A garlic growers' cooperative lends planting machines to its members, who grow under plastic film. Setting each clove through the film, root down, is done on hands and knees, and labour is short. The cooperative wants a ride-on tracked garlic planter that straddles one bed and plants four rows, while two seated people place the cloves by hand.

The machine travels between farms on a light truck, winters in unheated sheds and works in wet soil. The cooperative's own fitter repairs it with parts from ordinary dealers. Members' beds and clove spacings differ, so the riders must be able to change depth and spacing in the field.

Volume is 40 a year, at a price of no more than €30,000. The maker is a farm machinery builder with its own machining, welding, sheet metal and paint shops. Foundries, forges, moulders, gear cutters, printing bureaus and electrical suppliers are within reach.

| Need | Target or limit |
|---|---|
| Beds | 1,000 mm wide (100 mm above the furrow), 150 to 200 mm high, 1,300 mm centres |
| Planting | 4 rows at 250 mm; 150 to 170 mm along the row; 70 to 90 mm deep |
| Seed | graded to 27 mm across |
| Speed | planting 0.1 m/s, travel 0.2 m/s, at least |
| Carried | two riders of 850 N; 40 kg of seed each side |
| Film and soil | 100 N on each planting point |
| Ramps | 15 %, laden |
| Supply | 48 V battery, about 1.9 kW installed, 4 h of planting, overnight recharge from a 16 A socket |
| Transport size | 2,500 x 2,200 x 1,200 mm high |
| Mass, unladen | 800 kg |
| Protection | IP44; emergency stops to ISO 13850 within both riders' reach |

The designer's answer:

**What the bed fixes**

The bed sets the frame. Furrows at 1,300 mm centres put the tracks at 650 mm each side, and 180 mm rubber tracks leave 1,120 mm between them. Everything that crosses the bed has to pass above 200 mm. The riders sit behind the planting gear, facing it, because they must see the cloves they set.

At 0.1 m/s and 150 mm spacing each row takes 0.67 cloves a second, so each rider places 1.3. That is a brisk hand rate, so the machine needs no great planting speed. It does need a steady one.

**Planting through film without tearing it**

A planting point has to stand nearly still over the ground while it is in the film. A dibble bar on a carriage can do this, but with a third of each 150 mm step spent in the soil, the carriage runs back 50 mm and reverses for every clove. I prefer a rotor that turns steadily and carries six bars of four cups, with every beak kept plumb. Plumb beaks need a gear train of ratio one: a fixed gear of 21 teeth, idlers of 84, and 21 again on each bar.

The beak's length settles the rotor's size. Its tip lies about 158 mm from the bar's axis, and the bars orbit at 182 mm, so the tips pass the 25.4 mm centre shaft by about 11 mm. A smaller orbit would soon strike it. Six cups on that circle stand 190 mm apart, so the cups run about a fifth faster than the ground at 157 mm spacing.

Only one bar sinks into the bed at a time. Its four beaks at 100 N, on a lever of 182 mm at most, ask 73 N m of the rotor. A 55 N m gear motor drives the feed shaft through 15 and 50 teeth, and the rotor turns twice as fast as that shaft, which leaves about 85 N m after losses. That is enough, though not generous. A ground wheel could drive the rotor, but it slips in a wet furrow and its spacing changes only with sprockets. With separate motors, spacing is a speed ratio on the keypad.

Each cup bar is a 33.7 x 3.2 mm stainless tube. If a stone puts the unit's whole weight, about 1.7 kN, on an inner beak, the bar bends at 336 N m / 2,140 mm³ = 157 MPa, or about 165 MPa with the twist.

The riders fill HDPE wheels, each with twelve 28 mm sockets. A shroud holds each clove until it is over a short funnel. A sheet apron floors the bay and bolted guards close the rotor's front and rear, so hands reach it only from the soil side, and a pressure-sensitive edge guards the shroud's mouth. Raised, the unit bares its beaks to hands and feet, so the controller must stop the rotor there; this isn't shown yet.

**Depth**

The unit hangs on two arms and two upper links, all 380 mm long, so it stays level. It moves from 50 mm down to 180 mm up. I estimate it at 175 kg, still to be weighed. At the bottom of the travel that and the arms' own weight ask about 4.6 kN of the ram, on a lever of 144 mm, and the ram gives 6.8 kN. The ram only pushes. The unit's weight exceeds the 800 N on the two bars that can be in the soil together, so it keeps its depth, yet it can ride up over a stone.

The ram bears on the seat post, so the spine behind the rear beam carries it as well as both riders. With the seats slid back, the moment is 1,700 N x 440 mm + 6,800 N x 115 mm = 1,530 N m. In 60 x 60 x 5 mm tube that gives about 97 MPa with the thrust included, against 235 MPa at yield. Fatigue of the weld at its root is still to be worked out.

**Pull, and the axle that takes it**

Laden, I reckon on 966 kg, or 9.5 kN. A 15 % ramp takes 1.4 kN, and soft soil at 0.15 takes as much again, so each track pulls 1.4 kN. Slewing on a 756 mm footprint at a friction of 0.6 adds 0.8 kN to one track. At the sprocket's 103 mm radius that track needs about 230 N m.

A 170 N m gear motor set straight on the sprocket would fall short, and its shaft would carry the track's tension. I put a 12B chain of 15 to 25 teeth between them, which gives 270 N m after losses and 0.24 m/s.

The sprocket overhangs its outer bearing by 116 mm. With 2 kN of pretension in each span, the pull is 6.2 kN and the moment 720 N m. A 30 mm axle would see 272 MPa there, over the 250 MPa or so that fretted 42CrMo4 endures. At 40 mm it is 115 MPa. The ends step down to 30 mm, where the moment is small. Bringing the bearing under the sprocket would put it in the mud inside the track.

**Balance and battery**

With seats back, the riders tip the machine about the idlers with 1,700 N x 524 mm = 0.89 kN m. Four 100 Ah lead-acid AGM batteries in the nose, 116 kg, hold against it with 1,138 N x 1,160 mm = 1.32 kN m. A lithium pack of some 45 kg would give only 0.5 kN m and cost more. The price aim and the balance agree on AGM.

**Making forty a year**

The price also rules out tooling. Frames are laser-cut plate and sawn tube in S235, welded and powder coated. Covers are 1.2 mm DC01, folded. Wheels run on turned hubs, with bearing seats bored after welding so that heat cannot spoil them. The rotor's discs are 15 mm aluminium, to spare the lift. Gears are hobbed in 16MnCr5 and case hardened. The beaks, the jaws and their frames are stainless, because they work in wet soil. Switch boxes, console and charging well are sintered PA12, because no mould pays at these numbers. Bearings, chains, motors, seats and tracks come from catalogues, which also suits the cooperative's fitter.

**Cables, assembly and service**

The riders' harness runs in a steel conduit beside the right track. The moving unit is fed by a slack loop between two grommets.

The nose frame, track frames and rear frame are welded separately and bolted together. Drives and tracks follow, then electrics, hood and lift. The planting unit is built on the bench and hung on its links. Beaks and jaws are screwed on because they wear. Each idler slides 50 mm back to tension its track and 45 mm forward to release it.

**Check against the brief**

- Beds: width met. The legs' bolt heads leave 1,053 mm. Height isn't shown: the lowest bolts pass about 20 mm over a 200 mm bed, but the tracks' 19 mm lugs sink in. Measured sinkage must set the front beam's height. The guide rollers hang 974 mm apart, so a narrower bed is felt on one side at most.
- Rows, spacing and depth: met by geometry and drive ratio, set from the keypad. The tips reach down to 56 mm above the furrow, where the lowest bed asks 60. At 90 mm deep the rotor's discs run 23 mm over the film. Clean holes are to be tested.
- Seed: 27 mm cloves enter 28 mm sockets. Nothing grips a clove as it falls, and short ones may turn over as the feed speeds up; to be tested.
- Speed: met. Travel is 0.24 m/s against 0.2, and the feed allows planting at 0.22 m/s at 150 mm against 0.1, well beyond what hands keep up.
- Riders and seed: to be load tested, seats and racks alike. The spine is at 97 MPa with both riders and the ram.
- Soil load: the rotor has 85 N m for the 73 asked. The beaks are to be load tested.
- Ramps: pull met, 2.8 of 5.2 kN. Stability is to be tested.
- Supply: 48 V met. Gear motors of 1.7 kW and a ram drawing up to 0.24 kW make 1.94 kW. Planting at an estimated 10 A uses 40 of 100 Ah in 4 h, and the 15 A charger returns that overnight. Endurance is to be tested. Stored charged, AGM stands an unheated winter.
- Size: met, at 2,207 mm long with seats back, 1,920 mm wide, and 1,031 mm high over the lid's handle with the planting unit lowered, within 2,500 x 2,200 x 1,200. Fully raised it stands 1,261 mm, so it has to travel lowered.
- Mass: met on estimate. My allowance by groups was 620 kg; the pieces add up to about 713 kg of the 800 allowed, so I hold to the higher figure.
- IP44 and ISO 13850: each rider has a stop button, and a relay drops the power without software. The stops are to be tested. IP44 is missed under the hood: its slots are 7 mm wide where 1 mm is the limit, so the battery, fuse, contactor and distribution terminals need sealed covers.
- Price: not costed; that must be done against the €30,000 before release. AGM batteries, catalogue drives and the absence of tooling serve it.

Two compromises stay open. The seed tray is only 462 mm above the footboard, so long-legged riders keep their knees behind it; the cooperative has yet to say whether its brackets must grow. The bumper is meant for nudges of about 1 kN, and the tracks can push much harder, with 5.2 kN at rated torque and more at peak, so it needs a middle stay and a stouter tube.

design.py (build123d, millimetres) builds the pieces and their assembly, and ends with product, the parts list, where each made piece names the folder of its shop programs. Its other words: bodies: what moves as one, the first standing still; joins: how the copies of a body hold; joints: a tree, each at 0 in the pose drawn; stops: copies that meet at the end of a range; loops: pins that close a linkage; couples: gears, screws, belts and cables; followers: pushed along until they touch; rolls: how it runs on the floor; springs: their two ends; cables: drawn only; order: each copy with the way it comes from, and how far; show: about six seconds of the product at work; along: threaded on before the wire is fixed; carries: the load of its use; yearly: how many are made in a year; spec: the ratings, loads, sizes and flows of such a product; drives: what moves each axis; tools: tool points with their payload. Part 1 of 5:

FILE: design.py
"""Ride-on tracked garlic planter: four rows, two riders, 48 V. x is forward, y to the left, z up."""
import math
from contextlib import contextmanager
from functools import cache

from build123d import *


SIDES = (-1, 1)  # right, left

# Covers
SKIN = 1.2
EDGE_BREAK, BEND_RELIEF = 0.3, 0.5  # on the cut edges that hands meet; past a bend, where its flange ends
COVER_Y, PANEL_Y = 550, 440  # outer face of the white sides; their seam with the blue panels
SHOULDER_R, LIP = 60, 42
HOOD_Z, HOOD_SLOPE, NOSE_X = 942, 19.5, 570
HOOD_TOP_L, NOSE_FLANGE = 563, 70
HOOD_TOP_SCREWS = [(u, s * 390) for u in (22, 549) for s in SIDES]
WINDOW_U, WINDOW_Y, WINDOW_L, WINDOW_W = 265, 355, 150, 115
WELL_DEEP, WELL_T, WELL_DRAIN, INLET_SCREW, DECK_DRAIN = 36, 2.5, (68, 13), 27, (450, 368)
HOOD_SCREW_X, HOOD_SCREW_Z = (36, 280, 548), 510
HOOD_CAP_SCREW = (468, 830)
NOSE_SIDE_SCREW = (548, 724)
NOSE_SCREW_Y = (-330, 0, 330)
GRILLE_Z, GRILLE_PITCH, GRILLE_HALF = 543, 14.5, (160, 169, 178, 187, 173, 158, 143, 125)
VENT_PITCH, VENT_W, VENT_SLOPE, VENT_L = 24.5, 7, 26, 88
NOSE_VENT, STRIP_VENT = (370, 592), (493, 650)
BAY_REAR, BAY_FRONT, BAY_SLOPE = -595, -33, 11.5
BAY_BOTTOM, BAY_FOOT_X, BAY_FOOT_Z = 780, -682, 858
BAY_SCREWS = [(-624, 805), (-400, 795), (-90, 805)]
LID_X, LID_Z, LID_L, LID_RIM, LID_OPEN = -268, 999, 246, 22, 125
PANEL_SCREW_U, PANEL_SCREW_DOWN, LID_REST_U = (-312, -272, 40, 200), 22, -215
KNUCKLE_R, HINGE_L, HANDLE_SPAN, HANDLE_U = 2.5, 840, 100, -222
BUMPER_D, BUMPER_WALL, BUMPER_X, BUMPER_Z = 33.7, 2.6, 622, 360
BUMPER_HALF, BUMPER_BEND, BUMPER_R, BUMPER_LEG = 655, 35, 70, 125
STAY_BOLTS = [(478, 339), (548, 339)]

# Tracks: rubber crawler 180 x 72 x 37
TRACK_Y, TRACK_W, TRACK_PITCH, TRACK_LINKS = 650, 180, 72, 37
BAND, CORD, LUG = 16, 8, 19
TREAD = BAND + LUG
AXLE_X, AXLE_Z, AXLE_D, SPROCKET_TEETH = 148, 342, 30, 9
AXLE_BODY_D, AXLE_FILLET, SPROCKET_HUB_HALF = 40, 1.2, 25  # the axle is thicker through its chain sprocket and outer bearing
AXLE_GRUB_L = 8  # the outer bearing's two grub screws keep the axle from walking out
OUTER_UNIT_TURN = -10  # lifts the outer bearing's rear bolt over the guard lug, for a straight driver
SPROCKET_R = SPROCKET_TEETH * TRACK_PITCH / math.tau - CORD
IDLER_X, IDLER_R = -796, 100
IDLER_BACK, IDLER_FORWARD = 50, 45  # its slot: right back, it takes up over a pitch of stretch and wear; right forward, the slack track lifts over the idler
ROLLER_X, ROLLER_R = (-40, -450), 55
CENTRE_X, CENTRE_R = (-222, -592), 85
CENTRE_WINDOW = (21, 42)  # width and length of the slots that lighten these discs
WHEEL_T, HUB_D, HUB_HALF, SEAT_Y, TWIN_Y = 15, 64, 52, 31, 39.5
CHANNEL_HALF, CHANNEL_T, CHANNEL_TOP, CHANNEL_BOTTOM = 60, 5, 222, 72
TENSION_BLOCK_HALF, TENSION_BLOCK_T, TENSION_SCREW_L = 16, 15, 120
TENSION_LUG_X = IDLER_X + TENSION_BLOCK_HALF + IDLER_FORWARD + 6
FOOT_BOLTS = [(x, s * 28) for x in (-48, 54) for s in SIDES]
LEG_BOLT_X, LEG_BOLT_Z, BLOCK = (-800, -745, -690), 192, 40
CHEEK_PLATE_AT, SPROCKET_GUARD_Y, SPROCKET_GUARD_BOLTS = (-654, 182), 718, [(70, 244), (70, 317)]
CONDUIT_X, CONDUIT_Y, CONDUIT_Z, CONDUIT_STAY_X = (-640, -110), -500, 245, (-560, -180)

# Nose frame
BEAM, BEAM_WALL, BEAM_X, BEAM_Z, BEAM_HALF = 60, 3, 5, 260, 740
SIDE_Y, AXLE_PLATE_Y, PLATE_T = 513, 394, 8  # outer face of the side plates; inner face of the axle plates
SILL_Z, DECK_Z, DECK_T, BAR = 315, 490, 3, 40
DECK_TOP, WALL_X = DECK_Z + DECK_T, SKIN + DECK_T
DRIVE_CHAIN_Y, MOTOR_RISE, MOTOR_SLIDE = 456, 18, (-2, 20)  # the slide takes up two links
CHAIN_TRAY_X, CHAIN_TRAY_Y, CHAIN_TRAY_HALF, CHAIN_TRAY_BOLT_Y = (BEAM_X, 456), (AXLE_PLATE_Y + SIDE_Y) / 2, 49, 30
BEARER_X = (230, 490)
POST, POST_X, POST_BOLT_Z, BEAM_CAP_T = 35, 22, (270, 310), 10
SLEEVE_D, SLEEVE_WALL, SLEEVE_HOLE = 15.9, 2.5, 16

# Rear frame, columns, seats and racks
LEG_Y, LEG_T, LEG_REAR = 550, 12, -885
REAR_BEAM_X, REAR_BEAM_Z, REAR_WALL = -850, 292, 5  # rear beam, spine and seat post carry both riders and the ram
STEP_REAR, STEP_HALF, STEP_T = -1070, 715, 4
STEP_ARM_Y, STEP_RAIL_X = 480, -980
SEAT_X, SEAT_OFF, SEAT_Z, SEAT_W = -1230, 262, 640, 430
SEAT_BOLTS = [(a * 90, b * 80) for a in SIDES for b in SIDES]
SEAT_SLIDE, SEAT_POST_X, SEAT_SWITCH_X = 90, -1275, 140  # each seat slides back for long legs
CONSOLE_X, CONSOLE_L, CONSOLE_W, CONSOLE_H, CONSOLE_DEVICE_X, KEYPAD_SCREW_X = -1115, 250, 80, 70, 88, 45  # between the riders
CONSOLE_SCREWS = [(a * 114, b * 29) for a in SIDES for b in SIDES]
COLUMN_REAR, COLUMN_FRONT, COLUMN_Y, COLUMN_TOP, TAPPED_T = -845, -660, 730, 690, 8
COLUMN_BOLTS = [(-866, z) for z in (360, 500, 640)]
GUARD_X, GUARD_REAR, GUARD_Z = -798, -945, (334, 688)
GUARD_BOLTS, GUARD_TOP_BOLTS, GUARD_SLOT = [(GUARD_X, 445 + 95 * k) for k in range(3)] + [(-774, 403)], [(-915, 647), (-875, 647)], (-875, 617)
RACK_REAR, RACK_FRONT, RACK_Y, RACK_W, RACK_Z, RACK_RIM = -750, 165, 815, 290, 783, 42
RACK_BOLTS, RACK_BAR_H = [(692, 620), (692, 660)], 20
TRAY_Y, TRAY_Z, TRAY_REAR, TRAY_FRONT, BRACKET_T = 798, 788, -880, -786, 3
TRAY_SCREWS, BRACKET_BOLTS = [(-852, 806), (-812, 806)], [(-825, 708), (-780, 708)]
PEG_X, PEG_Y = -832, 772
BOX_X, BOX_W, BOX_Z, BOX_H, BOX_DEEP = -750, 60, 765, 135, 70  # the rising unit and its cover stay 25 or more from its front
BOX_SCREWS, BUTTON_Z = [(-18, 14), (18, 68)], (100, 42)

# Lift
PIVOT_X, PIVOT_Z, LINK_L, LINK_RISE = -760, 560, 380, 160
LINK_Y, LINK_T, LIFT_HUB_Y, LIFT_HUB_L = 578, 10, 552, 40
LEVER_L, LEVER_LEAN, FORK_HALF, RAM_X = 160, 17, 13, -1165
LEVER_HUB_L, LEVER_PIN_Y, PEDESTAL_Y = 90, 32, 60
LIFT_DOWN, LIFT_UP = 50, 180  # 70 to 90 deep in beds 150 to 200 high, and clear of them for a turn

# Planting unit
UNIT_Y, UNIT_T, UNIT_REAR = 530, 6, -640
ROWS = [(k - 1.5) * 250 for k in range(4)]
ROTOR_X, ROTOR_Z, ROTOR_SHAFT_D, CUP_PHASE = -400, 429, 25, 60
MODULE, BACKLASH, SUN_TEETH, IDLER_TEETH, GEAR_W = 2, 0.12, 21, 84, 14
IDLER_ORBIT = MODULE * (SUN_TEETH + IDLER_TEETH) / 2
CUP_ORBIT = 2 * IDLER_ORBIT * math.cos(math.radians(30))
DISC_Y, DISC_T, DISC_D, DISC_HUB_D, DISC_PILOT, DISC_BOLT_R = 422, 15, 420, 78, 2, 32  # planting 90 deep, the discs run 23 over the film
GASKET_T, RIM_T, FACE_T, CASE_SCREW_R, STUD_D, BEARING_W = 0.5, 20, 10, 201.5, 16, 12  # 6004 and 6005 are equally wide
DISC_OUT = DISC_Y + DISC_T
GEAR_Y, FACE_Y = DISC_OUT + 3, DISC_OUT + RIM_T + 2 * GASKET_T
HUB_END, GEAR_PIN_Y, FLANGE_BOLT_R, FLANGE_PIN = FACE_Y + FACE_T + BEARING_W, FACE_Y + 3, 29, 21
CUP_BAR, CUP_BAR_WALL, CUP_SHAFT_D = 33.7, 3.2, 20
CUP_T, FRAME_T, CUP_HALF, SPLIT_X = 1.5, 4, 35, 68
BEAK_TOP, BEAK_TIP, JAW_TIP, BEAK_DEEP, JAW_DEEP, TIP_DEEP = 16, -141, -131, 40, 32, 4.5
BEAK_FLAT, BEAK_FLARE, BEAK_SCREWS = 6, 33, (11, 27)  # the sides open toward the split, too steeply to wedge a clove
JAW_ROD, JAW_ROD_D, JAW_OPEN, JAW_PIN_LEAN, LEVER_PIN_LEAN, FOLLOWER = (26, 16), 12, 13, 160, 135, (64, 17)
JAW_LEVER_Y, JAW_LEVER_T, JAW_BLOCK_T, CAM_DWELL, CAM_RAMP_R = (-250, 250), 8, 12, (226, 246), (100, 80)
SPRING_ON_LEVER, SPRING_ON_SHAFT = (30, 48), (-32, 44)
SPRING_D, SPRING_WIRE, SPRING_COILS, SPRING_FREE = 13, 1.6, 18, 36
FEED_D, FEED_W, SOCKETS, SOCKET_D, SOCKET_DEEP = 270, 40, 12, 28, 58  # for seed graded to 27 across; in a wider socket small cloves fall over
SHROUD_R, SHROUD_FROM, SHROUD_TO, SHROUD_BAR_D = 137, -78, 51, 42.4
HAND_OVER = 126  # where a cup stands as its socket passes the shroud's end: the clove meets it at any feed up to 45 degrees a second
SOCKET_PHASE = (SHROUD_FROM + (2 * CUP_PHASE - HAND_OVER) / 2) % (360 / SOCKETS)
SHROUD_HALF, EDGE_AT, EDGE_DEEP, EDGE_H, EDGE_RAIL_T = ROWS[-1] + FEED_W / 2 + 2, 61, 50, 25, 4
APRON_Z, APRON_T, FUNNEL_BAR_X = 709, 2, -265
FUNNEL_X, FUNNEL_H, FUNNEL_BORE, FUNNEL_SCREW_Y, FUNNEL_BAR_Z = ROTOR_X + 12, 67, (38, 34), 29, APRON_Z - APRON_T - BAR / 2
FEED_CHAIN_Y, MOTOR_PLATE_Y, MOTOR_DROP, FEED_MOTOR_SLIDE = 440, 402, 22, (-1, 13)
CHAIN_GUARD_Y, UNIT_GUARD_T, CHAIN_GUARD_BOLTS = 411, 1.5, [(-563, 740), (-563, 860)]
HUB_SLOT, TONGUE_LAP, TONGUE_DROP = 76, 10, 20  # the right chain guard's slot; the apron's tongue behind it stops short of the feed shaft's way in
REAR_GUARD_BOLTS, FRONT_GUARD_BOLTS = [(-622, z) for z in (497, 576, 624)], [(-109, 860), (-109, 640), (-109, 590), (-86, 509)]
TENSION_PIVOT, TENSION_LOCK_R, TENSION_ARM_L, TENSION_ARM_T, TENSION_SWING = (-405, 584), 48, 125, 8, (34, 76)  # the swing takes up 31 of chain
PHASE_SENSOR, CHAIN_GUIDE_AT, UNIT_CABLE_AT = (-281, 505), (-481, 509), (-206, 520)

# Bed guides
GUIDE_X, GUIDE_Y, GUIDE_Z, GUIDE_W, GUIDE_T, GUIDE_SWING = 345, 545, 385, 40, 8, 20
GUIDE_OUT, GUIDE_LOW, GUIDE_ROLLER_Y, GUIDE_ROLLER_D, GUIDE_ROLLER_H = 690, 160, 530, 86, 84
GUIDE_LUG_GAP, SENSOR_SCREW_Z, GUIDE_BOLT_Z, GUIDE_RAISE = 52, 20, 202, 30

# Electrics, at (y, z) on the bulkhead and (x, y) on the deck: all of them
BATTERY_L, BATTERY_W, BATTERY_H, BATTERY_X, BATTERY_GAP, CLAMP_Y = 330, 172, 215, 364, 0.2, 356
KERB_L, KERB_H, KERB_PLAY, PAD_T = 280, 25, 6, 8  # foam pads on the kerbs take up the 2 by which each battery may be larger or smaller
CONTROL_AT, DRIVERS_AT = (-280, 780), [(-60, 790), (90, 790), (240, 790)]
CONTACTOR_AT, FUSE_AT, CONVERTER_AT, BUS_AT, RELAY_AT = (60, 590), (200, 590), (-130, 590), (330, 590), (-396, 600)
FEET = {"control": (110, 0), "contactor": (38, 0), "fuse": (0, 52), "converter": (52, 0), "bus": (0, 62), "driver": (0, 83), "charger": (112, 0), "relay": (36, 0)}
CHARGER_AT, ECHO_RISE, ECHO_REACH = (255, 412), 50, 45
CHASSIS_WAY, GUIDE_WAY = (32, 420), (470, 436)  # (x, z)
DECK_WAYS = [(100, -330), (100, -30), (100, 30), (100, -250)]  # to the unit, the right side, the left side and the riders
BEAM_CLIP, LEG_CLIP, LEG_BUNDLE = (-12, -370), (-835, 560), {-1: 18, 1: 10}
BAR_CLIP_Y, BAR_CABLE_DROP, LOOP_Y = (-320, -200), 17, -538
BOARD_L, BOARD_W, BOARD_T = 170, 90, 1.6
BOARD_HOLES = [(a * (BOARD_L / 2 - 5), b * (BOARD_W / 2 - 18)) for a in SIDES for b in SIDES]
LID_SCREWS = [(a * 91, b * 66) for a in SIDES for b in SIDES]
GLANDS, PLUG_Z = [(25 * k, -1, 34 if k % 2 == 0 else 16) for k in range(-3, 4)] + [(0, 1, 16)], 16  # along the box, its lower or upper wall, and off its back

CLEAR = {3: 3.4, 4: 4.5, 5: 5.5, 6: 6.6, 8: 9, 10: 11, 12: 13.5, 14: 15.5}  # ISO 273 medium
PITCH = {3: 0.5, 4: 0.7, 5: 0.8, 6: 1, 8: 1.25, 10: 1.5, 12: 1.75, 14: 2}
# UCFL205, UCFL206 and UCFL208: length, width, bolt spacing, height, bearing's middle, ball seat, inner ring's length and short end, outer ring's width, inner ring's outside
UNITS = {25: (130, 68, 99, 27, 16, 52, 34.1, 14.3, 17, 33.7), 30: (148, 80, 117, 31, 18, 62, 38.1, 15.9, 19, 39.7), 40: (175, 100, 144, 36, 21, 80, 49.2, 19, 21, 51.8)}
UNIT_FLANGE = {25: 14, 30: 14, 40: 15}
UNIT_GRUB = {25: (6, 5), 30: (6, 5), 40: (8, 8)}  # the grub screws' size, and their distance from the inner ring's long end
SEAT_47, SEAT_42 = 46.98, 41.98  # N7, for 6204, 6005 and 6004: their outer rings turn under a standing load
KEYSEAT_W, SMALL_KEYSEAT_W, LARGE_KEYSEAT_W = 7.96, 5.97, 11.96  # 8, 6 and 12 P9: the key is tapped in and stays
KEYWAYS = {20: (6, 2.8), 25: (8, 3.3), 30: (8, 3.3), 40: (12, 3.3)}  # DIN 6885: width and depth in a hub of each bore
SHAFT_LEAD, ROTOR_BAR = 0.4, 25.4  # the chamfer of a long shaft; an inch bar, whose journals are ground
CLIP_REACH = 20  # from a P-clip's cable to its screw
CLINCH_HOLE, SMALL_CLINCH_HOLE = 8.7, 6.4  # for the M6 and M5 self-clinching nuts
RIVET_NUT_HOLE, RIVET_NUT_HEAD = 9, 0.6  # for the M6 blind rivet nut
SUNK = {5: 11.2, 8: 17.9}  # ISO 10642 heads


# ---------------------------------------------------------------- geometry
def polar(r, angle, centre=(0, 0)):
    return centre[0] + r * math.cos(math.radians(angle)), centre[1] + r * math.sin(math.radians(angle))


def turned(point, angle, centre=(0, 0)):
    dx, dy = point[0] - centre[0], point[1] - centre[1]
    return polar(math.hypot(dx, dy), math.degrees(math.atan2(dy, dx)) + angle, centre)


def circle_of(r, count, first=0, centre=(0, 0)):
    return [polar(r, first + k * 360 / count, centre) for k in range(count)]


def runs(wheels):
    """A band laid anticlockwise round wheels (x, z, radius): for each, the angles at which it arrives and leaves, and the straight run after it."""
    leave, lengths = [], []
    for a, b in zip(wheels, wheels[1:] + wheels[:1]):
        far = math.dist(a[:2], b[:2])
        leave.append(math.degrees(math.atan2(b[1] - a[1], b[0] - a[0]) - math.acos((a[2] - b[2]) / far)))
        lengths.append(math.sqrt(far ** 2 - (a[2] - b[2]) ** 2))
    return [(leave[k - 1], leave[k - 1] + (leave[k] - leave[k - 1]) % 360, lengths[k]) for k in range(len(wheels))]


def stations(wheels, count, shift=0.0):
    """Evenly spaced places along that band: (x, z) and the angle of the outward normal."""
    parts = runs(wheels)
    total = sum(math.radians(end - start) * w[2] + run for w, (start, end, run) in zip(wheels, parts))
    found = []
    for k in range(count):
        s = (k + shift) * total / count % total
        for w, (start, end, run) in zip(wheels, parts):
            wrap = math.radians(end - start) * w[2]
            if s <= wrap + run:
                angle = min(start + math.degrees(s / w[2]), end)
                found.append((polar(max(s - wrap, 0), end + 90, polar(w[2], angle, w)), angle))
                break
            s -= wrap + run
    return found


CHAINS = {"08B": (12.7, 8.51, 7.75, 17.0, 11.8, 7.2), "12B": (19.05, 12.07, 11.68, 22.7, 16.1, 11.1)}  # ISO 606: pitch, roller, inner width, width, plate, tooth


def pitch_r(chain, teeth):
    return CHAINS[chain][0] / 2 / math.sin(math.pi / teeth)


def chain_wheels(chain, teeth_a, teeth_b, links):
    """The two pitch circles, the second along x at the distance that a chain of so many links spans."""
    spare = links - (teeth_a + teeth_b) / 2
    span = CHAINS[chain][0] / 4 * (spare + math.sqrt(spare ** 2 - 2 * ((teeth_a - teeth_b) / math.pi) ** 2))
    return [(0, 0, pitch_r(chain, teeth_a)), (round(span, 1), 0, pitch_r(chain, teeth_b))]


DRIVE_CHAIN, ROTOR_CHAIN, FEED_CHAIN = ("12B", 25, 15, 42), ("08B", 25, 50, 104), ("08B", 50, 15, 80)  # size, teeth, teeth, links
AXLE, ROTOR = (AXLE_X, AXLE_Z), (ROTOR_X, ROTOR_Z)
MOTOR = polar(chain_wheels(*DRIVE_CHAIN)[1][0], MOTOR_RISE, AXLE)
FEED = polar(chain_wheels(*ROTOR_CHAIN)[1][0], 90, ROTOR)
FEED_MOTOR = polar(chain_wheels(*FEED_CHAIN)[1][0], -MOTOR_DROP, FEED)
SHROUD_BAR = polar(SHROUD_R + 2 + SHROUD_BAR_D / 2, -MOTOR_DROP, FEED)
ROTOR_CHAIN_Y = HUB_END + CHAINS["08B"][5] / 2
IDLER, PIVOT = (IDLER_X, TREAD + IDLER_R), (PIVOT_X, PIVOT_Z)
LEVER_END = polar(LEVER_L, -90 - LEVER_LEAN, PIVOT)
RAM_L = LEVER_END[0] - RAM_X
TRACK_WHEELS = [(*AXLE, SPROCKET_R), (*IDLER, IDLER_R), (ROLLER_X[0], TREAD + ROLLER_R, ROLLER_R)]
HOOD = Pos(0, 0, HOOD_Z) * Rot(0, HOOD_SLOPE, 0)  # x runs down the hood's top
BAY = Pos(LID_X, 0, LID_Z) * Rot(0, BAY_SLOPE, 0)  # x runs down the bay's top from the lid's hinge


def on_slope(frame, u, up):
    spot = (frame * Pos(u, 0, up)).position
    return spot.X, spot.Z


def hood_z(x):
    return HOOD_Z - x * math.tan(math.radians(HOOD_SLOPE))


def bay_z(x):
    return LID_Z - (x - LID_X) * math.tan(math.radians(BAY_SLOPE))


# ---------------------------------------------------------------- features
PLANES = {"x": (Plane.YZ, 1), "y": (Plane.XZ, -1), "z": (Plane.XY, 1)}  # a sketch across x has (y, z), across y (x, z), across z (x, y)
CUT, KEEP = Mode.SUBTRACT, Mode.INTERSECT
UP = (Align.CENTER, Align.CENTER, Align.MIN)


def outline(corners, bevel=False):
    """A closed sketch through (u, v) corners; a third number rounds that corner, or bevels it."""
    ends = []
    for before, corner, after in zip(corners[-1:] + corners[:-1], corners, corners[1:] + corners[:1]):
        at, size = Vector(*corner[:2]), corner[2] if len(corner) > 2 else 0
        back, on = (Vector(*before[:2]) - at).normalized(), (Vector(*after[:2]) - at).normalized()
        half = math.radians(back.get_angle(on)) / 2
        reach = size if bevel or not size else size / math.tan(half)
        ends.append((at + back * reach, at + (back + on).normalized() * (size / math.sin(half) - size) if size else at, at + on * reach))
    with BuildSketch(mode=Mode.PRIVATE) as sketch:
        with BuildLine():
            for (first, middle, last), following in zip(ends, ends[1:] + ends[:1]):
                if (last - first).length > 1e-6:
                    Line(first, last) if bevel else ThreePointArc(first, middle, last)
                if (following[0] - last).length > 1e-6:
                    Line(last, following[0])
        make_face()
    return sketch.sketch_local


def rect(u0, v0, u1, v1, r=0):
    return [(u0, v0, r), (u1, v0, r), (u1, v1, r), (u0, v1, r)]


def slab(across, shape, start, end, mode=Mode.ADD):
    """Extrudes a sketch or a list of corners from start to end, along an axis or a plane's normal."""
    plane, way = PLANES[across] if isinstance(across, str) else (across, 1)
    sketch = outline(shape) if isinstance(shape, list) else shape
    extrude(plane.offset(way * start) * sketch, amount=abs(end - start), dir=plane.z_dir * math.copysign(1, way * (end - start)), mode=mode)


def rounds(across, centres, d, start, end, mode=Mode.ADD):
    with BuildSketch(mode=Mode.PRIVATE) as sketch:
        with Locations(*[tuple(c) for c in centres]):
            Circle(d / 2)
    slab(across, sketch.sketch_local, start, end, mode)


def holes(across, centres, d, start=-1200, end=1200):
    rounds(across, centres, d, start, end, CUT)


def slots(across, centres, length, width, angle=0, start=-1200, end=1200):
    with BuildSketch(mode=Mode.PRIVATE) as sketch:
        with Locations(*centres):
            SlotOverall(length, width, rotation=angle)
    slab(across, sketch.sketch_local, start, end, CUT)


def slides(across, centres, travel, width, angle=0):
    """Slots in which what stands at the centres can move from travel[0] to travel[1]."""
    slots(across, [polar(sum(travel) / 2, angle, centre) for centre in centres], travel[1] - travel[0] + width, width, angle)


def strip(across, path, t, start, end, r=None):
    """Folded sheet: path is one of its faces, the metal lies to the left of it, r is the inside radius (a third number sets one bend's)."""
    points = [Vector(*p[:2]) for p in path]
    lefts = [(b - a).normalized().rotate(Axis.Z, 90) for a, b in zip(points, points[1:])]
    near, far = [path[0][:2]], [tuple(points[0] + lefts[0] * t)[:2]]
    for corner, at, a, b in zip(path[1:-1], points[1:-1], lefts, lefts[1:]):
        inside, left = corner[2] if len(corner) > 2 else r or t, a.cross(b).Z > 0
        near.append((at.X, at.Y, inside + t * left))
        far.append((*tuple(at + (a + b) * (t / (1 + a.dot(b))))[:2], inside + t * (not left)))
    slab(across, near + [path[-1][:2], tuple(points[-1] + lefts[-1] * t)[:2]] + far[::-1], start, end)


def spin(section, mode=Mode.ADD):
    """Revolves (radius, z) corners about z; a third number chamfers that corner."""
    revolve(Plane.XZ * outline(section, bevel=True), axis=Axis.Z, mode=mode)


def box_tube(across, size, wall, start, end):
    slab(across, rect(-size / 2, -size / 2, size / 2, size / 2, 2 * wall), start, end)
    slab(across, rect(wall - size / 2, wall - size / 2, size / 2 - wall, size / 2 - wall, wall), start, end, CUT)


def keyseat(d, z, length, width=KEYSEAT_W, depth=4):
    """DIN 6885 seat on the +x side of a shaft along z."""
    slots("x", [(0, z)], length, width, 90, d / 2 - depth, d)


def keyway(d, width=8, depth=3.3):
    slab("z", rect(0, -width / 2, d / 2 + depth, width / 2), -200, 200, CUT)


def band(wheels, offset):
    """The face inside a band laid round wheels, grown by offset."""
    parts = runs(wheels)
    with BuildSketch(mode=Mode.PRIVATE) as sketch:
        with BuildLine():
            for wheel, (start, end, run) in zip(wheels, parts):
                first, middle, last = [polar(wheel[2] + offset, a, wheel) for a in (start, (start + end) / 2, end)]
                ThreePointArc(first, middle, last)
                Line(last, polar(run, end + 90, last))
        make_face()
    return sketch.sketch_local


def mirrored(shape):
    with BuildPart() as part:
        add(shape)
        mirror(about=Plane.XZ, mode=Mode.REPLACE)
    return part.part


def edges_broken(sheet, below=math.inf):
    """A sheet piece as it leaves the brushes: the rims of both its faces, followed round the bends, are chamfered. below: the height at which its free edges end."""
    with BuildPart() as part:
        add(sheet)
        beside, skin, rim = {}, list(part.faces().sort_by(SortBy.AREA)[-2:]), []
        for face in part.faces():
            for edge in face.edges():
                beside.setdefault(edge, []).append(face)
        for face in skin:
            for edge in face.edges():
                other = next((f for f in beside[edge] if f != face), face)
                if face.normal_at(edge @ 0.5).dot(other.normal_at(edge @ 0.5)) < 0.99:
                    rim.append(edge)
                elif other not in skin:
                    skin.append(other)
        chamfer([edge for edge in rim if edge.bounding_box().max.Z < below], EDGE_BREAK)
    return part.part


# ---------------------------------------------------------------- covers
def shoulder(frame):
    """The section of a white side, swept down a sloping top: side, rolled shoulder, top and lip."""
    slope = Plane(frame)
    strip(Plane(slope.origin, x_dir=(0, 1, 0), z_dir=slope.x_dir), [(COVER_Y, -700), (COVER_Y, 0, SHOULDER_R - SKIN), (PANEL_Y, 0), (PANEL_Y, -LIP)], SKIN, -500, 800)


def end_cap(top, slope, foot):
    """The outline that closes a white side: foot gives its lower corners."""
    return foot + [(COVER_Y, top, SHOULDER_R * (1 + 1 / math.cos(math.radians(slope))) / 2), (PANEL_Y, top)]


def vents(centre, side=1):
    slots("x", [(side * centre[0], centre[1] - k * VENT_PITCH) for k in range(3)], VENT_L, VENT_W, side * VENT_SLOPE)


@cache
def left_hood_side_as_cut():
    with BuildPart() as side:
        shoulder(HOOD)
        slab("y", rect(SKIN, DECK_Z, NOSE_X - SKIN, 1100), 0, 600, KEEP)
        holes("y", [(x, HOOD_SCREW_Z) for x in HOOD_SCREW_X], CLEAR[6])
        holes("y", [NOSE_SIDE_SCREW], CLINCH_HOLE, 0, PANEL_Y + 5)
    return side.part


def make_left_hood_side():
    return edges_broken(left_hood_side_as_cut(), HOOD_SCREW_Z)


def make_right_hood_side():
    return mirrored(make_left_hood_side())


def hood_front_strip_as_cut():
    with BuildPart() as cap:
        slab("x", end_cap(hood_z(NOSE_X - SKIN), HOOD_SLOPE, [(PANEL_Y, SILL_Z), (SIDE_Y, SILL_Z), (SIDE_Y, DECK_Z, 3), (COVER_Y, DECK_Z)]), -SKIN / 2, SKIN / 2)
        vents(STRIP_VENT)
    return cap.part


def make_hood_front_strip():
    return edges_broken(hood_front_strip_as_cut())


def hood_rear_cap_as_cut():
    with BuildPart() as cap:
        slab("x", end_cap(hood_z(SKIN), HOOD_SLOPE, [(PANEL_Y, DECK_Z), (COVER_Y, DECK_Z)]), -SKIN / 2, SKIN / 2)
        holes("x", [HOOD_CAP_SCREW], CLEAR[6])
    return cap.part


def make_hood_rear_cap():
    return edges_broken(hood_rear_cap_as_cut())


def nose_panel_as_cut():
    top, half = hood_z(NOSE_X), PANEL_Y - 2 * SKIN - BEND_RELIEF
    with BuildPart() as nose:
        strip("y", [(NOSE_X, SILL_Z), (NOSE_X, top), polar(NOSE_FLANGE, 180 - HOOD_SLOPE, (NOSE_X, top))], SKIN, -half, half)
        strip("z", [(NOSE_X - 40, -PANEL_Y), (NOSE_X, -PANEL_Y), (NOSE_X, PANEL_Y), (NOSE_X - 40, PANEL_Y)], SKIN, DECK_TOP + 4, top - 5)
        slab("x", rect(0.3 - PANEL_Y, SILL_Z, PANEL_Y - 0.3, DECK_TOP + 2), NOSE_X - SKIN, NOSE_X)
        for row, reach in enumerate(GRILLE_HALF):
            count = 4 if reach > 150 else 3
            pitch = (2 * reach + 10) / count
            slots("x", [((k - (count - 1) / 2) * pitch, GRILLE_Z - row * GRILLE_PITCH) for k in range(count)], pitch - 10, VENT_W)
        for s in SIDES:
            vents(NOSE_VENT, s)
        holes("x", [(y, SILL_Z + BAR / 2) for y in NOSE_SCREW_Y], CLEAR[6])
        holes("y", [NOSE_SIDE_SCREW], CLEAR[6])
        holes(Plane(HOOD), HOOD_TOP_SCREWS[2:], CLINCH_HOLE, -5, 5)
    return nose.part


def make_nose_panel():
    return edges_broken(nose_panel_as_cut())


def hood_top_as_cut():
    half = PANEL_Y - 2
    with BuildPart() as top:
        slab("z", rect(5, 2 * SKIN + BEND_RELIEF - half, HOOD_TOP_L, half - 2 * SKIN - BEND_RELIEF, 8), 0, SKIN)
        strip("x", [(half, -16), (half, SKIN), (-half, SKIN), (-half, -16)], SKIN, 48, HOOD_TOP_L - 45)
        slab("z", rect(WINDOW_U - WINDOW_L / 2, WINDOW_Y - WINDOW_W / 2, WINDOW_U + WINDOW_L / 2, WINDOW_Y + WINDOW_W / 2, 18), -5, 5, CUT)
        holes("z", HOOD_TOP_SCREWS, CLEAR[6])
    return top.part


def make_hood_top():
    return edges_broken(hood_top_as_cut())


def make_window_trim():
    with BuildPart() as trim:
        for grow, low, high, mode in ((6, -2, SKIN + 2, Mode.ADD), (7, 0, SKIN, CUT), (0, 0, SKIN, Mode.ADD), (-2, -5, 5, CUT)):
            slab("z", window_outline(grow), low, high, mode)
    return trim.part


def window_outline(grow):
    return rect(-WINDOW_L / 2 - grow, -WINDOW_W / 2 - grow, WINDOW_L / 2 + grow, WINDOW_W / 2 + grow, 18 + grow)


def make_charging_well():
    """Closes the hood's opening and carries the mains inlet; rain leaves by the spout at its low end."""
    floor, screws = -WELL_DEEP - WELL_T, [(0, s * INLET_SCREW) for s in SIDES]
    with BuildPart() as well:
        slab("z", window_outline(17), -WELL_T, 0)
        slab("z", window_outline(7 + WELL_T), floor, 0)
        rounds("z", screws, 11, floor - 12, floor)
        rounds("z", [WELL_DRAIN], 9, floor - 14, floor)
        slab("z", window_outline(7), -WELL_DEEP, 0, CUT)
        holes("z", [(0, 0)], 37)
        holes("z", [WELL_DRAIN], 5.5)
        holes("z", screws, 3.4, floor - 9.5, 0)
    return well.part


@cache
def left_bay_side_as_cut():
    rear, front = BAY_REAR + SKIN, BAY_FRONT - SKIN
    with BuildPart() as side:
        shoulder(BAY)
        slab("y", [(BAY_FOOT_X, BAY_BOTTOM, 5), (front, BAY_BOTTOM), (front, 1150), (rear, 1150), (rear, BAY_FOOT_Z - 3), (BAY_FOOT_X, BAY_FOOT_Z - 19, 5)], 0, 600, KEEP)
        holes("y", BAY_SCREWS, CLEAR[6])
        holes("y", [on_slope(BAY, u, -PANEL_SCREW_DOWN) for u in PANEL_SCREW_U] + [on_slope(BAY, LID_REST_U, -LID_RIM - 5)], CLINCH_HOLE, 0, PANEL_Y + 5)
    return side.part


def make_left_bay_side():
    return edges_broken(left_bay_side_as_cut(), BAY_FOOT_Z)


def make_right_bay_side():
    return mirrored(make_left_bay_side())


def bay_rear_cap_as_cut():
    with BuildPart() as cap:
        slab("x", end_cap(bay_z(BAY_REAR + SKIN), BAY_SLOPE, [(PANEL_Y, BAY_FOOT_Z), (COVER_Y, BAY_FOOT_Z)]), -SKIN / 2, SKIN / 2)
    return cap.part


def make_bay_rear_cap():
    return edges_broken(bay_rear_cap_as_cut())


def bay_front_cap_as_cut():
    with BuildPart() as cap:
        slab("x", end_cap(bay_z(BAY_FRONT - SKIN), BAY_SLOPE, [(PANEL_Y, BAY_BOTTOM), (COVER_Y, BAY_BOTTOM)]), -SKIN / 2, SKIN / 2)
    return cap.part


def make_bay_front_cap():
    return edges_broken(bay_front_cap_as_cut())


def bay_panel(path, start, end, screws):
    """A blue panel between the white sides: path is its section, and its side flanges run from start to end."""
    half = PANEL_Y - 2 * SKIN
    with BuildPart() as panel:
        strip("y", path, SKIN, -half, half)
        strip("x", [(PANEL_Y, -36), (PANEL_Y, 0), (-PANEL_Y, 0), (-PANEL_Y, -36)], SKIN, start, end)
        holes("y", [(u, -PANEL_SCREW_DOWN) for u in screws], CLEAR[6])
    return panel.part


def bay_front_panel_as_cut():
    end = (BAY_FRONT - LID_X) / math.cos(math.radians(BAY_SLOPE))
    return bay_panel([polar(38, BAY_SLOPE - 90, (end, 0)), (end, 0), (1, 0), (1, -36)], 5, end - 4, PANEL_SCREW_U[2:])


def make_bay_front_panel():
    return edges_broken(bay_front_panel_as_cut())


def bay_rear_panel_as_cut():
    start, end = (BAY_REAR - LID_X) / math.cos(math.radians(BAY_SLOPE)), -LID_L - 5
    return bay_panel([(end, -26), (end, 0), (start, 0), polar(26, BAY_SLOPE - 90, (start, 0))], start + 9, end - 4, PANEL_SCREW_U[:2])


def make_bay_rear_panel():
    return edges_broken(bay_rear_panel_as_cut())


def lid_as_cut():
    half = PANEL_Y - 2
    with BuildPart() as lid:
        strip("y", [(-1, 0), (-LID_L, 0), (-LID_L, -LID_RIM)], SKIN, 2 * SKIN + BEND_RELIEF - half, half - 2 * SKIN - BEND_RELIEF)
        strip("x", [(half, -LID_RIM), (half, 0), (-half, 0), (-half, -LID_RIM)], SKIN, 4 - LID_L, -1)
        holes("z", [(HANDLE_U, s * HANDLE_SPAN / 2) for s in SIDES], CLEAR[6])
    return lid.part


def make_lid():
    return edges_broken(lid_as_cut())


def hinge_leaf(way):
    """One leaf of the continuous hinge, with every other knuckle; the fixed one has the pin and the stop rib."""
    knuckle = HINGE_L / 21
    with BuildPart() as leaf:
        slab("y", rect(0, 0, way * 18, 1), -HINGE_L / 2, HINGE_L / 2)
        for k in range(21):
            start = k * knuckle - HINGE_L / 2
            if k % 2 == (way < 0):
                rounds("y", [(0, KNUCKLE_R)], 2 * KNUCKLE_R, start + 0.2, start + knuckle - 0.2)
            else:
                holes("y", [(0, KNUCKLE_R)], 2 * KNUCKLE_R + 0.5, start - 0.2, start + knuckle + 0.2)
        if way > 0:
            rounds("y", [(0, KNUCKLE_R)], 2.4, 0.2 - HINGE_L / 2, HINGE_L / 2 - 0.2)
            low, high = [turned((-u, 1), -LID_OPEN, (0, KNUCKLE_R)) for u in (6, 10)]
            slab("y", [(low[0] + 2, 0.5), (high[0] + 3, 0.5), high, low], -HINGE_L / 2, HINGE_L / 2)
        else:
            holes("y", [(0, KNUCKLE_R)], 2.5)
    return leaf.part


def make_hinge_fixed_leaf():
    return hinge_leaf(1)


def make_hinge_moving_leaf():
    return hinge_leaf(-1)


def make_lid_handle():
    with BuildPart() as handle:
        with BuildLine(Plane.YZ) as bow:
            FilletPolyline((-HANDLE_SPAN / 2, 0), (-HANDLE_SPAN / 2, 32), (HANDLE_SPAN / 2, 32), (HANDLE_SPAN / 2, 0), radius=19)
        with BuildSketch():
            with Locations((0, -HANDLE_SPAN / 2)):
                Circle(6)
        sweep(path=bow.line)
        holes("z", [(0, s * HANDLE_SPAN / 2) for s in SIDES], 6, 0, 12)
    return handle.part


def make_bumper():
    end = polar(BUMPER_LEG, 90 + BUMPER_BEND, (0, BUMPER_HALF))
    with BuildPart() as bumper:
        with BuildLine() as path:
            FilletPolyline((end[0], -end[1]), (0, -BUMPER_HALF), (0, BUMPER_HALF), end, radius=BUMPER_R)
        with BuildSketch(Plane((end[0], -end[1], 0), z_dir=polar(1, 90 - BUMPER_BEND))):
            Circle(BUMPER_D / 2)
            Circle(BUMPER_D / 2 - BUMPER_WALL, mode=CUT)
        sweep(path=path.line)
    return bumper.part


def make_bumper_stay():
    with BuildPart() as stay:
        slab("y", [(460, 322, 8), (575, 322, 20), (BUMPER_X - 8, 340), (BUMPER_X - 8, 380), (575, 380, 20), (520, 358, 20), (460, 358, 8)], -3, 3)
        holes("y", [(BUMPER_X, BUMPER_Z)], BUMPER_D + 0.2)
        holes("y", STAY_BOLTS, CLEAR[8])
    return stay.part


# ---------------------------------------------------------------- racks, columns, tray and seats
def rack_as_cut():
    half, t = RACK_W / 2, 2
    with BuildPart() as rack:
        strip("x", [(-half, RACK_RIM), (-half, 0), (half, 0), (half, RACK_RIM)], t, RACK_REAR + 2 * t + 0.5, RACK_FRONT - 2 * t - 0.5)
        strip("y", [(RACK_REAR, RACK_RIM), (RACK_REAR, 0), (RACK_FRONT, 0), (RACK_FRONT, RACK_RIM)], t, 2 * t + 0.5 - half, half - 2 * t - 0.5)
    return rack.part


def make_rack():
    return edges_broken(rack_as_cut())


def make_rack_rail():
    with BuildPart() as rail:
        box_tube("y", POST, 2, 10 - RACK_W / 2, RACK_W / 2 - 10)
    return rail.part


def rack_bar_as_cut():
    """Stiffens the rack's outer edge from the bracket forward."""
    with BuildPart() as bar:
        slab("y", rect(COLUMN_FRONT + 10, -RACK_BAR_H, RACK_FRONT - 5, 0), -2, 2)
    return bar.part


def make_rack_bar():
    return edges_broken(rack_bar_as_cut())


def make_rack_post():
    with BuildPart() as post:
        box_tube("z", POST, 2, 235, RACK_Z - POST)
        holes("y", [(0, z) for z in POST_BOLT_Z], SLEEVE_HOLE)
    return post.part


def make_post_sleeve():  # lets the bolt clamp the post without crushing it
    with BuildPart() as sleeve:
        spin(rect(SLEEVE_D / 2 - SLEEVE_WALL, -POST / 2, SLEEVE_D / 2, POST / 2))
    return sleeve.part


def make_rack_bracket():
    inner, outer = RACK_Y - RACK_W / 2, RACK_Y + RACK_W / 2 - 15
    with BuildPart() as bracket:
        slab("x", [(inner, 600, 8), (COLUMN_Y - 10, 600, 8), (COLUMN_Y - 5, 705, 30), (outer, RACK_Z - 18, 6), (outer, RACK_Z), (inner, RACK_Z)], -3, 3)
        holes("x", RACK_BOLTS, CLEAR[8])
    return bracket.part


@cache
def make_left_column():
    top = COLUMN_TOP - TAPPED_T
    with BuildPart() as column:
        strip("z", [(LEG_REAR + 3, LEG_Y), (COLUMN_REAR + 3, LEG_Y), (COLUMN_REAR + 3, COLUMN_Y - 3), (COLUMN_FRONT - 3, COLUMN_Y - 3), (COLUMN_FRONT - 3, 640)], 3, 300, top)
        slab("y", [(COLUMN_REAR + 10, 299), (COLUMN_FRONT + 1, 299), (COLUMN_FRONT + 1, 334), (COLUMN_FRONT - 10, 334)], 0, 800, CUT)
        holes("y", COLUMN_BOLTS, CLEAR[8])
        holes("y", GUARD_BOLTS, CLINCH_HOLE)
        holes("x", RACK_BOLTS, CLEAR[8], COLUMN_FRONT - 5, COLUMN_FRONT + 1)
    return column.part


def make_right_column():
    return mirrored(make_left_column())


def make_column_top():
    with BuildPart() as top:
        slab("z", rect(COLUMN_REAR, LEG_Y + 50, COLUMN_FRONT, COLUMN_Y, 6), -TAPPED_T / 2, TAPPED_T / 2)
        holes("z", BRACKET_BOLTS, 8)
    return top.part


def make_nut_plate():
    (y, low), (_, high) = RACK_BOLTS
    with BuildPart() as plate:
        slab("x", rect(y - 15, low - 20, y + 15, high + 15, 4), -TAPPED_T / 2, TAPPED_T / 2)
        holes("x", RACK_BOLTS, 8)
    return plate.part


@cache
def left_side_guard_as_cut():
    (low, top), edge, (ear_x, ear_z) = GUARD_Z, GUARD_X + 15, GUARD_BOLTS[-1]
    with BuildPart() as guard:
        strip("z", [(ear_x + 20, COLUMN_Y + 2), (GUARD_REAR, COLUMN_Y + 2), (GUARD_REAR, COLUMN_Y - 110)], 2, low, top)
        slab("y", [(GUARD_REAR - 5, low), (edge, low, 5), (edge, ear_z - 15, 3), (ear_x + 14, ear_z - 15, 10), (ear_x + 14, ear_z + 15, 10), (edge, ear_z + 15, 3), (edge, top, 5), (GUARD_REAR - 5, top)], 0, 800, KEEP)
        holes("y", GUARD_BOLTS + GUARD_TOP_BOLTS, CLEAR[6])
        slots("y", [GUARD_SLOT], 30, 14)
    return guard.part


def make_left_side_guard():
    return edges_broken(left_side_guard_as_cut())


def make_side_guard():
    return mirrored(make_left_side_guard())


def make_guard_tab():  # hangs under the tray's bracket, behind the side guard
    (rear, z), (front, _) = GUARD_TOP_BOLTS
    with BuildPart() as tab:
        slab("y", [(rear - 11, z - 12, 5), (front + 11, z - 12, 5), (front + 11, COLUMN_TOP), (rear - 11, COLUMN_TOP)], -3, 3)
        holes("y", GUARD_TOP_BOLTS, 6)
    return tab.part


@cache
def make_left_tray_bracket():
    with BuildPart() as bracket:
        strip("x", [(690, COLUMN_TOP), (TRAY_Y + BRACKET_T, COLUMN_TOP), (TRAY_Y + BRACKET_T, 850)], BRACKET_T, -935, -756)
        slab("y", [(-935, 680), (-756, 680), (-756, 770, 5), (TRAY_FRONT, 775), (TRAY_FRONT, 820, 4), (-845, 820), (-845, 844, 4), (-884, 844, 6), (-893, 775, 8), (-935, 742, 6)], 600, 900, KEEP)
        holes("z", BRACKET_BOLTS, CLEAR[8])
        holes("y", TRAY_SCREWS, CLEAR[6])
    return bracket.part


def make_right_tray_bracket():
    return mirrored(make_left_tray_bracket())


def seed_tray_as_cut():
    t = 2
    with BuildPart() as tray:
        strip("y", [(TRAY_REAR, 52), (TRAY_REAR, 0), (TRAY_FRONT, 0), (TRAY_FRONT, 24)], t, 2 * t + 0.5 - TRAY_Y, TRAY_Y - 2 * t - 0.5)
        strip("x", [(-TRAY_Y, 31), (-TRAY_Y, 0), (TRAY_Y, 0), (TRAY_Y, 31)], t, TRAY_REAR + 2 * t + 0.5, TRAY_FRONT - 2 * t - 0.5)
        holes("y", [(x, z - TRAY_Z) for x, z in TRAY_SCREWS], CLINCH_HOLE)
        holes("z", [(PEG_X, s * PEG_Y) for s in SIDES], CLEAR[8])
    return tray.part


def make_seed_tray():
    return edges_broken(seed_tray_as_cut())


def make_peg_plate():
    with BuildPart() as plate:
        slab("z", rect(-41, -21, 41, 21, 5), -6, 0)
        holes("z", [(0, 0)], CLEAR[8])
    return plate.part


def make_tray_peg():
    with BuildPart() as peg:
        spin([(0, 22), (4, 22), (4, 0, 0.5), (10, 0, 0.5), (10, 105, 2.5), (0, 105)])
    return peg.part

def make_seat():
    """A low-backed pan seat: a moulded shell with raised edges and two ribs across its back."""
    with BuildPart() as seat:
        slab("y", [(185, 0, 25), (195, 72, 30), (-135, 78, 95), (-175, 335, 32), (-250, 335, 32), (-240, 140, 160), (-160, 0, 110)], -SEAT_W / 2, SEAT_W / 2)
        fillet([e for face in seat.faces().filter_by(Plane.XZ) for e in face.edges()], 18)
        with BuildPart(mode=CUT) as hollow:
            with BuildSketch(Plane.XZ):
                add(outline([(260, 42), (260, 420), (-222, 420), (-192, 42, 115)]))
            extrude(amount=SEAT_W / 2 - 38, both=True)
            fillet([e for face in hollow.faces().filter_by(Plane.XZ) for e in face.edges() if e.center().X < 250 and e.center().Z < 410], 26)
        for z in (225, 268):
            with Locations(Pos(-208.5 - (z - 225) * 0.08, 0, z) * Rot(90, 0, 0)):
                Cylinder(9, SEAT_W - 150)
        holes("z", SEAT_BOLTS, 8, 0, 20)
    return seat.part


def make_switch_box():
    half = BOX_W / 2
    with BuildPart() as box:
        slab("y", [(-half, 0, 4), (half, 0, 4), (half, BOX_H, 28), (-half, BOX_H, 28)], -BOX_DEEP, 0)
        fillet(box.faces().sort_by(Axis.Y)[0].edges(), 3)
        slab("y", [(3 - half, 3, 2), (half - 3, 3, 2), (half - 3, BOX_H - 3, 25), (3 - half, BOX_H - 3, 25)], 3 - BOX_DEEP, 0, CUT)
        for x, z in BOX_SCREWS + [(-x, z) for x, z in BOX_SCREWS]:
            slab("y", rect(x - math.copysign(6, x), z - 6, math.copysign(half - 2, x), z + 6, 2), -18, 0)
            holes("y", [(x, z)], 3.4, -15, 0)
        holes("y", [(0, z) for z in BUTTON_Z], 22.5)  # IEC 60947-5-1 panel hole
        holes("z", [(0, -42)], 24, -1, 4)
    return box.part


def make_console():
    """From the front: joystick, keypad, start button."""
    long, wide = CONSOLE_L / 2, CONSOLE_W / 2
    with BuildPart() as console:
        slab("z", rect(-long, -wide, long, wide, 12), 0, CONSOLE_H)
        fillet(console.faces().sort_by(Axis.Z)[-1].edges(), 5)
        slab("z", rect(3 - long, 3 - wide, long - 3, wide - 3, 9), 0, CONSOLE_H - 3, CUT)
        rounds("z", CONSOLE_SCREWS, 18, 0, 24)
        holes("z", CONSOLE_SCREWS, 3.4, 0, 21)
        holes("z", [(x, 0) for x in (-CONSOLE_DEVICE_X, 0, CONSOLE_DEVICE_X)], 22.5)  # IEC 60947-5-1 panel hole
        holes("z", [(s * KEYPAD_SCREW_X, 0) for s in SIDES], CLEAR[4])
    return console.part


def console_plate_as_cut():
    with BuildPart() as plate:
        slab("z", rect(SEAT_POST_X - BEAM / 2 - CONSOLE_X, -CONSOLE_W / 2, CONSOLE_L / 2, CONSOLE_W / 2, 12), -6, 0)
        holes("z", CONSOLE_SCREWS, 4.8)
        holes("z", [(0, 0)], 26)
    return plate.part


def make_console_plate():
    return edges_broken(console_plate_as_cut())


# ---------------------------------------------------------------- tracks
def track_stations(shift):
    """Places on the track's inner face, one a pitch: x along the track, z outward."""
    cord = [(x, z, r + CORD) for x, z, r in TRACK_WHEELS]
    return [Pos(spot[0], 0, spot[1]) * Rot(0, 90 - angle, 0) * Pos(0, 0, -CORD) for spot, angle in stations(cord, TRACK_LINKS, shift)]


@cache
def make_track():
    half = TRACK_W / 2
    with BuildPart() as bar:
        with BuildSketch(Plane.XY.offset(BAND - 5)):
            Polygon((-24, 17), (16, 17), (24, half), (-16, half), align=None)
        with BuildSketch(Plane.XY.offset(TREAD + 1)):
            Polygon((-14, 21), (6, 21), (14, half - 5), (-6, half - 5), align=None)
        loft()
    with BuildPart() as horns:
        for s in SIDES:
            slab("y", [(-12, 4), (12, 4), (6, -22), (-6, -22)], s * 14, s * 27)
    with BuildPart() as window:
        slab("y", [(-21, -3), (21, -3), (21, BAND + 4), (-21, BAND + 4)], -13, 13)
    with BuildPart() as track:
        slab("y", band(TRACK_WHEELS, BAND), -half, half)
        slab("y", band(TRACK_WHEELS, 0), -half, half, CUT)
        with Locations(*track_stations(0)):
            add(window.part, mode=CUT)
        with Locations(*track_stations(0.5)):
            add(horns.part)
        with Locations(*track_stations(0.25)):
            add(bar.part)
        with Locations(*track_stations(0.75)):
            add(mirrored(bar.part))
        slab("y", band(TRACK_WHEELS, TREAD), -half, half, KEEP)
    return track.part


@cache
def make_left_track_cheek():  # the channel is too deep for the brake, so two cheeks are welded along its top
    rear = IDLER_X - 30
    with BuildPart() as frame:
        strip("x", [(CHANNEL_HALF, CHANNEL_BOTTOM), (CHANNEL_HALF, CHANNEL_TOP), (0, CHANNEL_TOP)], CHANNEL_T, -900, 100, r=6)
        slab("y", [(rear, 230), (rear, 204), (rear - 42, 178, 20), (rear - 42, 90, 25), (-520, 90), (-490, CHANNEL_BOTTOM), (-410, CHANNEL_BOTTOM), (-380, 90), (-110, 90), (-80, CHANNEL_BOTTOM),
                   (-5, CHANNEL_BOTTOM, 15), (76, 155, 30), (76, 230)], -100, 100, KEEP)
        slab("z", rect(rear - 20, -32, IDLER_X + IDLER_FORWARD + 65, 32, 10), 200, 230, CUT)
        holes("y", [(x, TREAD + ROLLER_R) for x in ROLLER_X] + [(x, TREAD + CENTRE_R) for x in CENTRE_X], CLEAR[10])
        slides("y", [IDLER], (-IDLER_BACK, IDLER_FORWARD), CLEAR[10])
        holes("z", FOOT_BOLTS, CLEAR[12])
    return frame.part


def make_right_track_cheek():
    return mirrored(make_left_track_cheek())


def make_cheek_plate():
    with BuildPart() as plate:
        slab("z", rect(-25, -21, 25, 21, 4), 0, 6)
    return plate.part


def make_conduit():  # takes the riders' cables past the right track
    with BuildPart() as tube:
        spin(rect(BUMPER_D / 2 - BUMPER_WALL, CONDUIT_X[0], BUMPER_D / 2, CONDUIT_X[1]))
    return tube.part


def make_conduit_stay():
    wall = CHANNEL_HALF - TRACK_Y - CONDUIT_Y
    with BuildPart() as stay:
        slab("x", [(wall, -75), (23, -12, 20), (23, 23, 20), (-14, 23, 20), (wall, -38)], -2.5, 2.5)
        holes("x", [(0, 0)], BUMPER_D + 0.3)
    return stay.part


def make_leg_block():
    with BuildPart() as block:
        Box(160, BLOCK, BLOCK)
        holes("y", [(x - LEG_BOLT_X[1], 0) for x in LEG_BOLT_X], 12)
    return block.part


def make_tension_lug():
    with BuildPart() as lug:
        slab("x", [(0, -16), (28, -16, 6), (28, 16, 6), (0, 16)], -5, 5)
        holes("x", [(12, 0)], 10)
    return lug.part


def make_tension_block():
    half = TENSION_BLOCK_HALF
    with BuildPart() as block:
        slab("z", rect(-half, -half, half, half, 3), 0, TENSION_BLOCK_T)
        holes("z", [(0, 0)], CLEAR[10])
    return block.part


def wheel_bore(stock=0):
    """Half of a wheel's bore: seats for a 6204 bearing and a 25 x 47 x 7 seal, against a shoulder."""
    return [(20, SEAT_Y), (SEAT_47 / 2 - stock, SEAT_Y), (SEAT_47 / 2 - stock, HUB_HALF, 0.8 + stock)]


def both_ends(half):
    return half + [(p[0], -p[1], *p[2:]) for p in half[::-1]]


def make_track_roller():
    with BuildPart() as roller:
        spin(both_ends(wheel_bore() + [(ROLLER_R, HUB_HALF, 2), (ROLLER_R, SEAT_Y - 1), (HUB_D / 2 - 2, SEAT_Y - 1)]))
    return roller.part


def wheel_hub_section(stock=0):
    """stock: what is left in the seats, to be bored once the discs are welded on."""
    return both_ends(wheel_bore(stock) + [(HUB_D / 2, HUB_HALF, 1.5)])


def make_wheel_hub():
    with BuildPart() as hub:
        spin(wheel_hub_section())
    return hub.part


def wheel_disc(r, wide, long=0):
    """Its windows are round, or slots along the rim if they have a length."""
    windows = circle_of((r + HUB_D / 2) / 2, 6)
    with BuildPart() as disc:
        Cylinder(r, WHEEL_T)
        holes("z", [(0, 0)], HUB_D + 0.4)
        if long:
            for x, y in windows:
                slots("z", [(x, y)], long, wide, math.degrees(math.atan2(y, x)) + 90)
        else:
            holes("z", windows, wide)
    return disc.part


def make_idler_disc():
    return wheel_disc(IDLER_R, 32)


def make_centre_disc():
    return wheel_disc(CENTRE_R, *CENTRE_WINDOW)


def make_wheel_axle():
    end = CHANNEL_HALF - CHANNEL_T
    with BuildPart() as axle:
        spin(both_ends([(0, end - 28), (5, end - 28), (5, end, 0.5), (10, end, 1), (10, SEAT_Y), (12.5, SEAT_Y, 0.5)]))
    return axle.part


def make_labyrinth_cap():
    length = CHANNEL_HALF - CHANNEL_T - SEAT_Y - 14
    with BuildPart() as cap:
        spin([(10.1, 0, 0.3), (12.5, 0, 0.5), (12.5, length - 2), (30, length - 2), (30, length, 0.5), (10.1, length, 0.3)])
    return cap.part


def make_track_sprocket():
    half = 11.2  # degrees that a tooth spans at its root, each way
    corners = []
    for k in range(SPROCKET_TEETH):
        at = k * 360 / SPROCKET_TEETH
        corners += [polar(SPROCKET_R - 0.3, at - half), (*polar(SPROCKET_R + 18, at - 4), 4), (*polar(SPROCKET_R + 18, at + 4), 4), polar(SPROCKET_R - 0.3, at + half)]
    with BuildPart() as sprocket:
        Cylinder(SPROCKET_R - 0.05, WHEEL_T)
        slab("z", corners, -WHEEL_T / 2, WHEEL_T / 2)
        holes("z", [(0, 0)], 56.4)
        holes("z", circle_of(61, 6), 34)
    return sprocket.part


SPROCKET_BORE = AXLE_D + 0.04  # bored and broached once the sprocket is welded on


def sprocket_hub_section(stock=0):
    return both_ends([(SPROCKET_BORE / 2 - stock, SPROCKET_HUB_HALF, AXLE_FILLET + 0.3 + stock), (28, SPROCKET_HUB_HALF, 1.5)])  # the bore's chamfer clears the axle's fillet


def make_sprocket_hub():
    with BuildPart() as hub:
        spin(sprocket_hub_section())
        keyway(AXLE_D)
    return hub.part


AXLE_END, AXLE_START = TRACK_Y + SPROCKET_HUB_HALF - 1, AXLE_PLATE_Y - 42
AXLE_SHOULDERS = [y - AXLE_START for y in (AXLE_PLATE_Y, TRACK_Y - SPROCKET_HUB_HALF)]
CHAIN_KEY_L, AXLE_KEY_L = 50, 45
AXLE_KEYS = [(AXLE_BODY_D, DRIVE_CHAIN_Y - 14 - AXLE_START, CHAIN_KEY_L, LARGE_KEYSEAT_W, 5),
             (AXLE_D, TRACK_Y - 1 - AXLE_START, AXLE_KEY_L, KEYSEAT_W, 4)]  # the axle's diameter; the seat's middle, length, width and depth


def make_drive_axle():
    """Stepped down at each end: for the inner bearing, and for the track sprocket, which the end bolt clamps against its shoulder."""
    length, r, body, (inner, outer) = AXLE_END - AXLE_START, AXLE_D / 2, AXLE_BODY_D / 2, AXLE_SHOULDERS
    with BuildPart() as axle:
        spin([(0, 0), (r, 0, 1), (r, inner), (body, inner, 0.5), (body, outer, 0.5), (r, outer), (r, length, 1), (6, length, 0.5), (6, length - 32), (0, length - 32)])
        roots = axle.edges().filter_by(GeomType.CIRCLE).filter_by_position(Axis.Z, inner - 1, outer + 1).group_by(SortBy.RADIUS)[0]
        fillet(roots, AXLE_FILLET)
        for seat in AXLE_KEYS:
            keyseat(*seat)
    return axle.part


def make_axle_end_plate():
    with BuildPart() as plate:
        Cylinder(24, 6, align=(Align.CENTER, Align.CENTER, Align.MIN))
        holes("z", [(0, 0)], CLEAR[12])
    return plate.part


def make_chain_tray():
    """Closes the chain's room from below and from the front, between the beam and the deck."""
    t, (rear, front) = 2, CHAIN_TRAY_X
    low, high, half = BEAM_Z - BEAM / 2 - RIVET_NUT_HEAD - t, DECK_Z - t, CHAIN_TRAY_HALF
    heel, knee = Vector(215, 0, low), Vector(front - 19, 0, 325)
    with BuildPart() as tray:
        strip("y", [(rear - 20, low), (heel.X, low), (knee.X, knee.Z), (knee.X, high), (front + 13, high)], t, 2 * t - half, half - 2 * t)
        strip(Plane(heel, x_dir=(0, 1, 0), z_dir=knee - heel), [(-half, 52), (-half, 0), (half, 0), (half, 52)], t, 4, (knee - heel).length - 38)
        holes("z", [(x, s * CHAIN_TRAY_BOLT_Y) for x in CHAIN_TRAY_X for s in SIDES], CLEAR[6])
    return tray.part


def chain_tray_bolts(x):
    return [(x, s * CHAIN_TRAY_Y + k * CHAIN_TRAY_BOLT_Y) for s in SIDES for k in SIDES]


def make_chain_wall():  # closes the chain's room from behind
    half = CHAIN_TRAY_Y - AXLE_PLATE_Y - PLATE_T
    with BuildPart() as wall:
        slab("x", rect(-half, BEAM_Z + BEAM / 2, half, DECK_Z), SKIN, WALL_X)
    return wall.part


OUTER_RING_END = SIDE_Y + 51.2  # a UCFL208's height over its inner ring
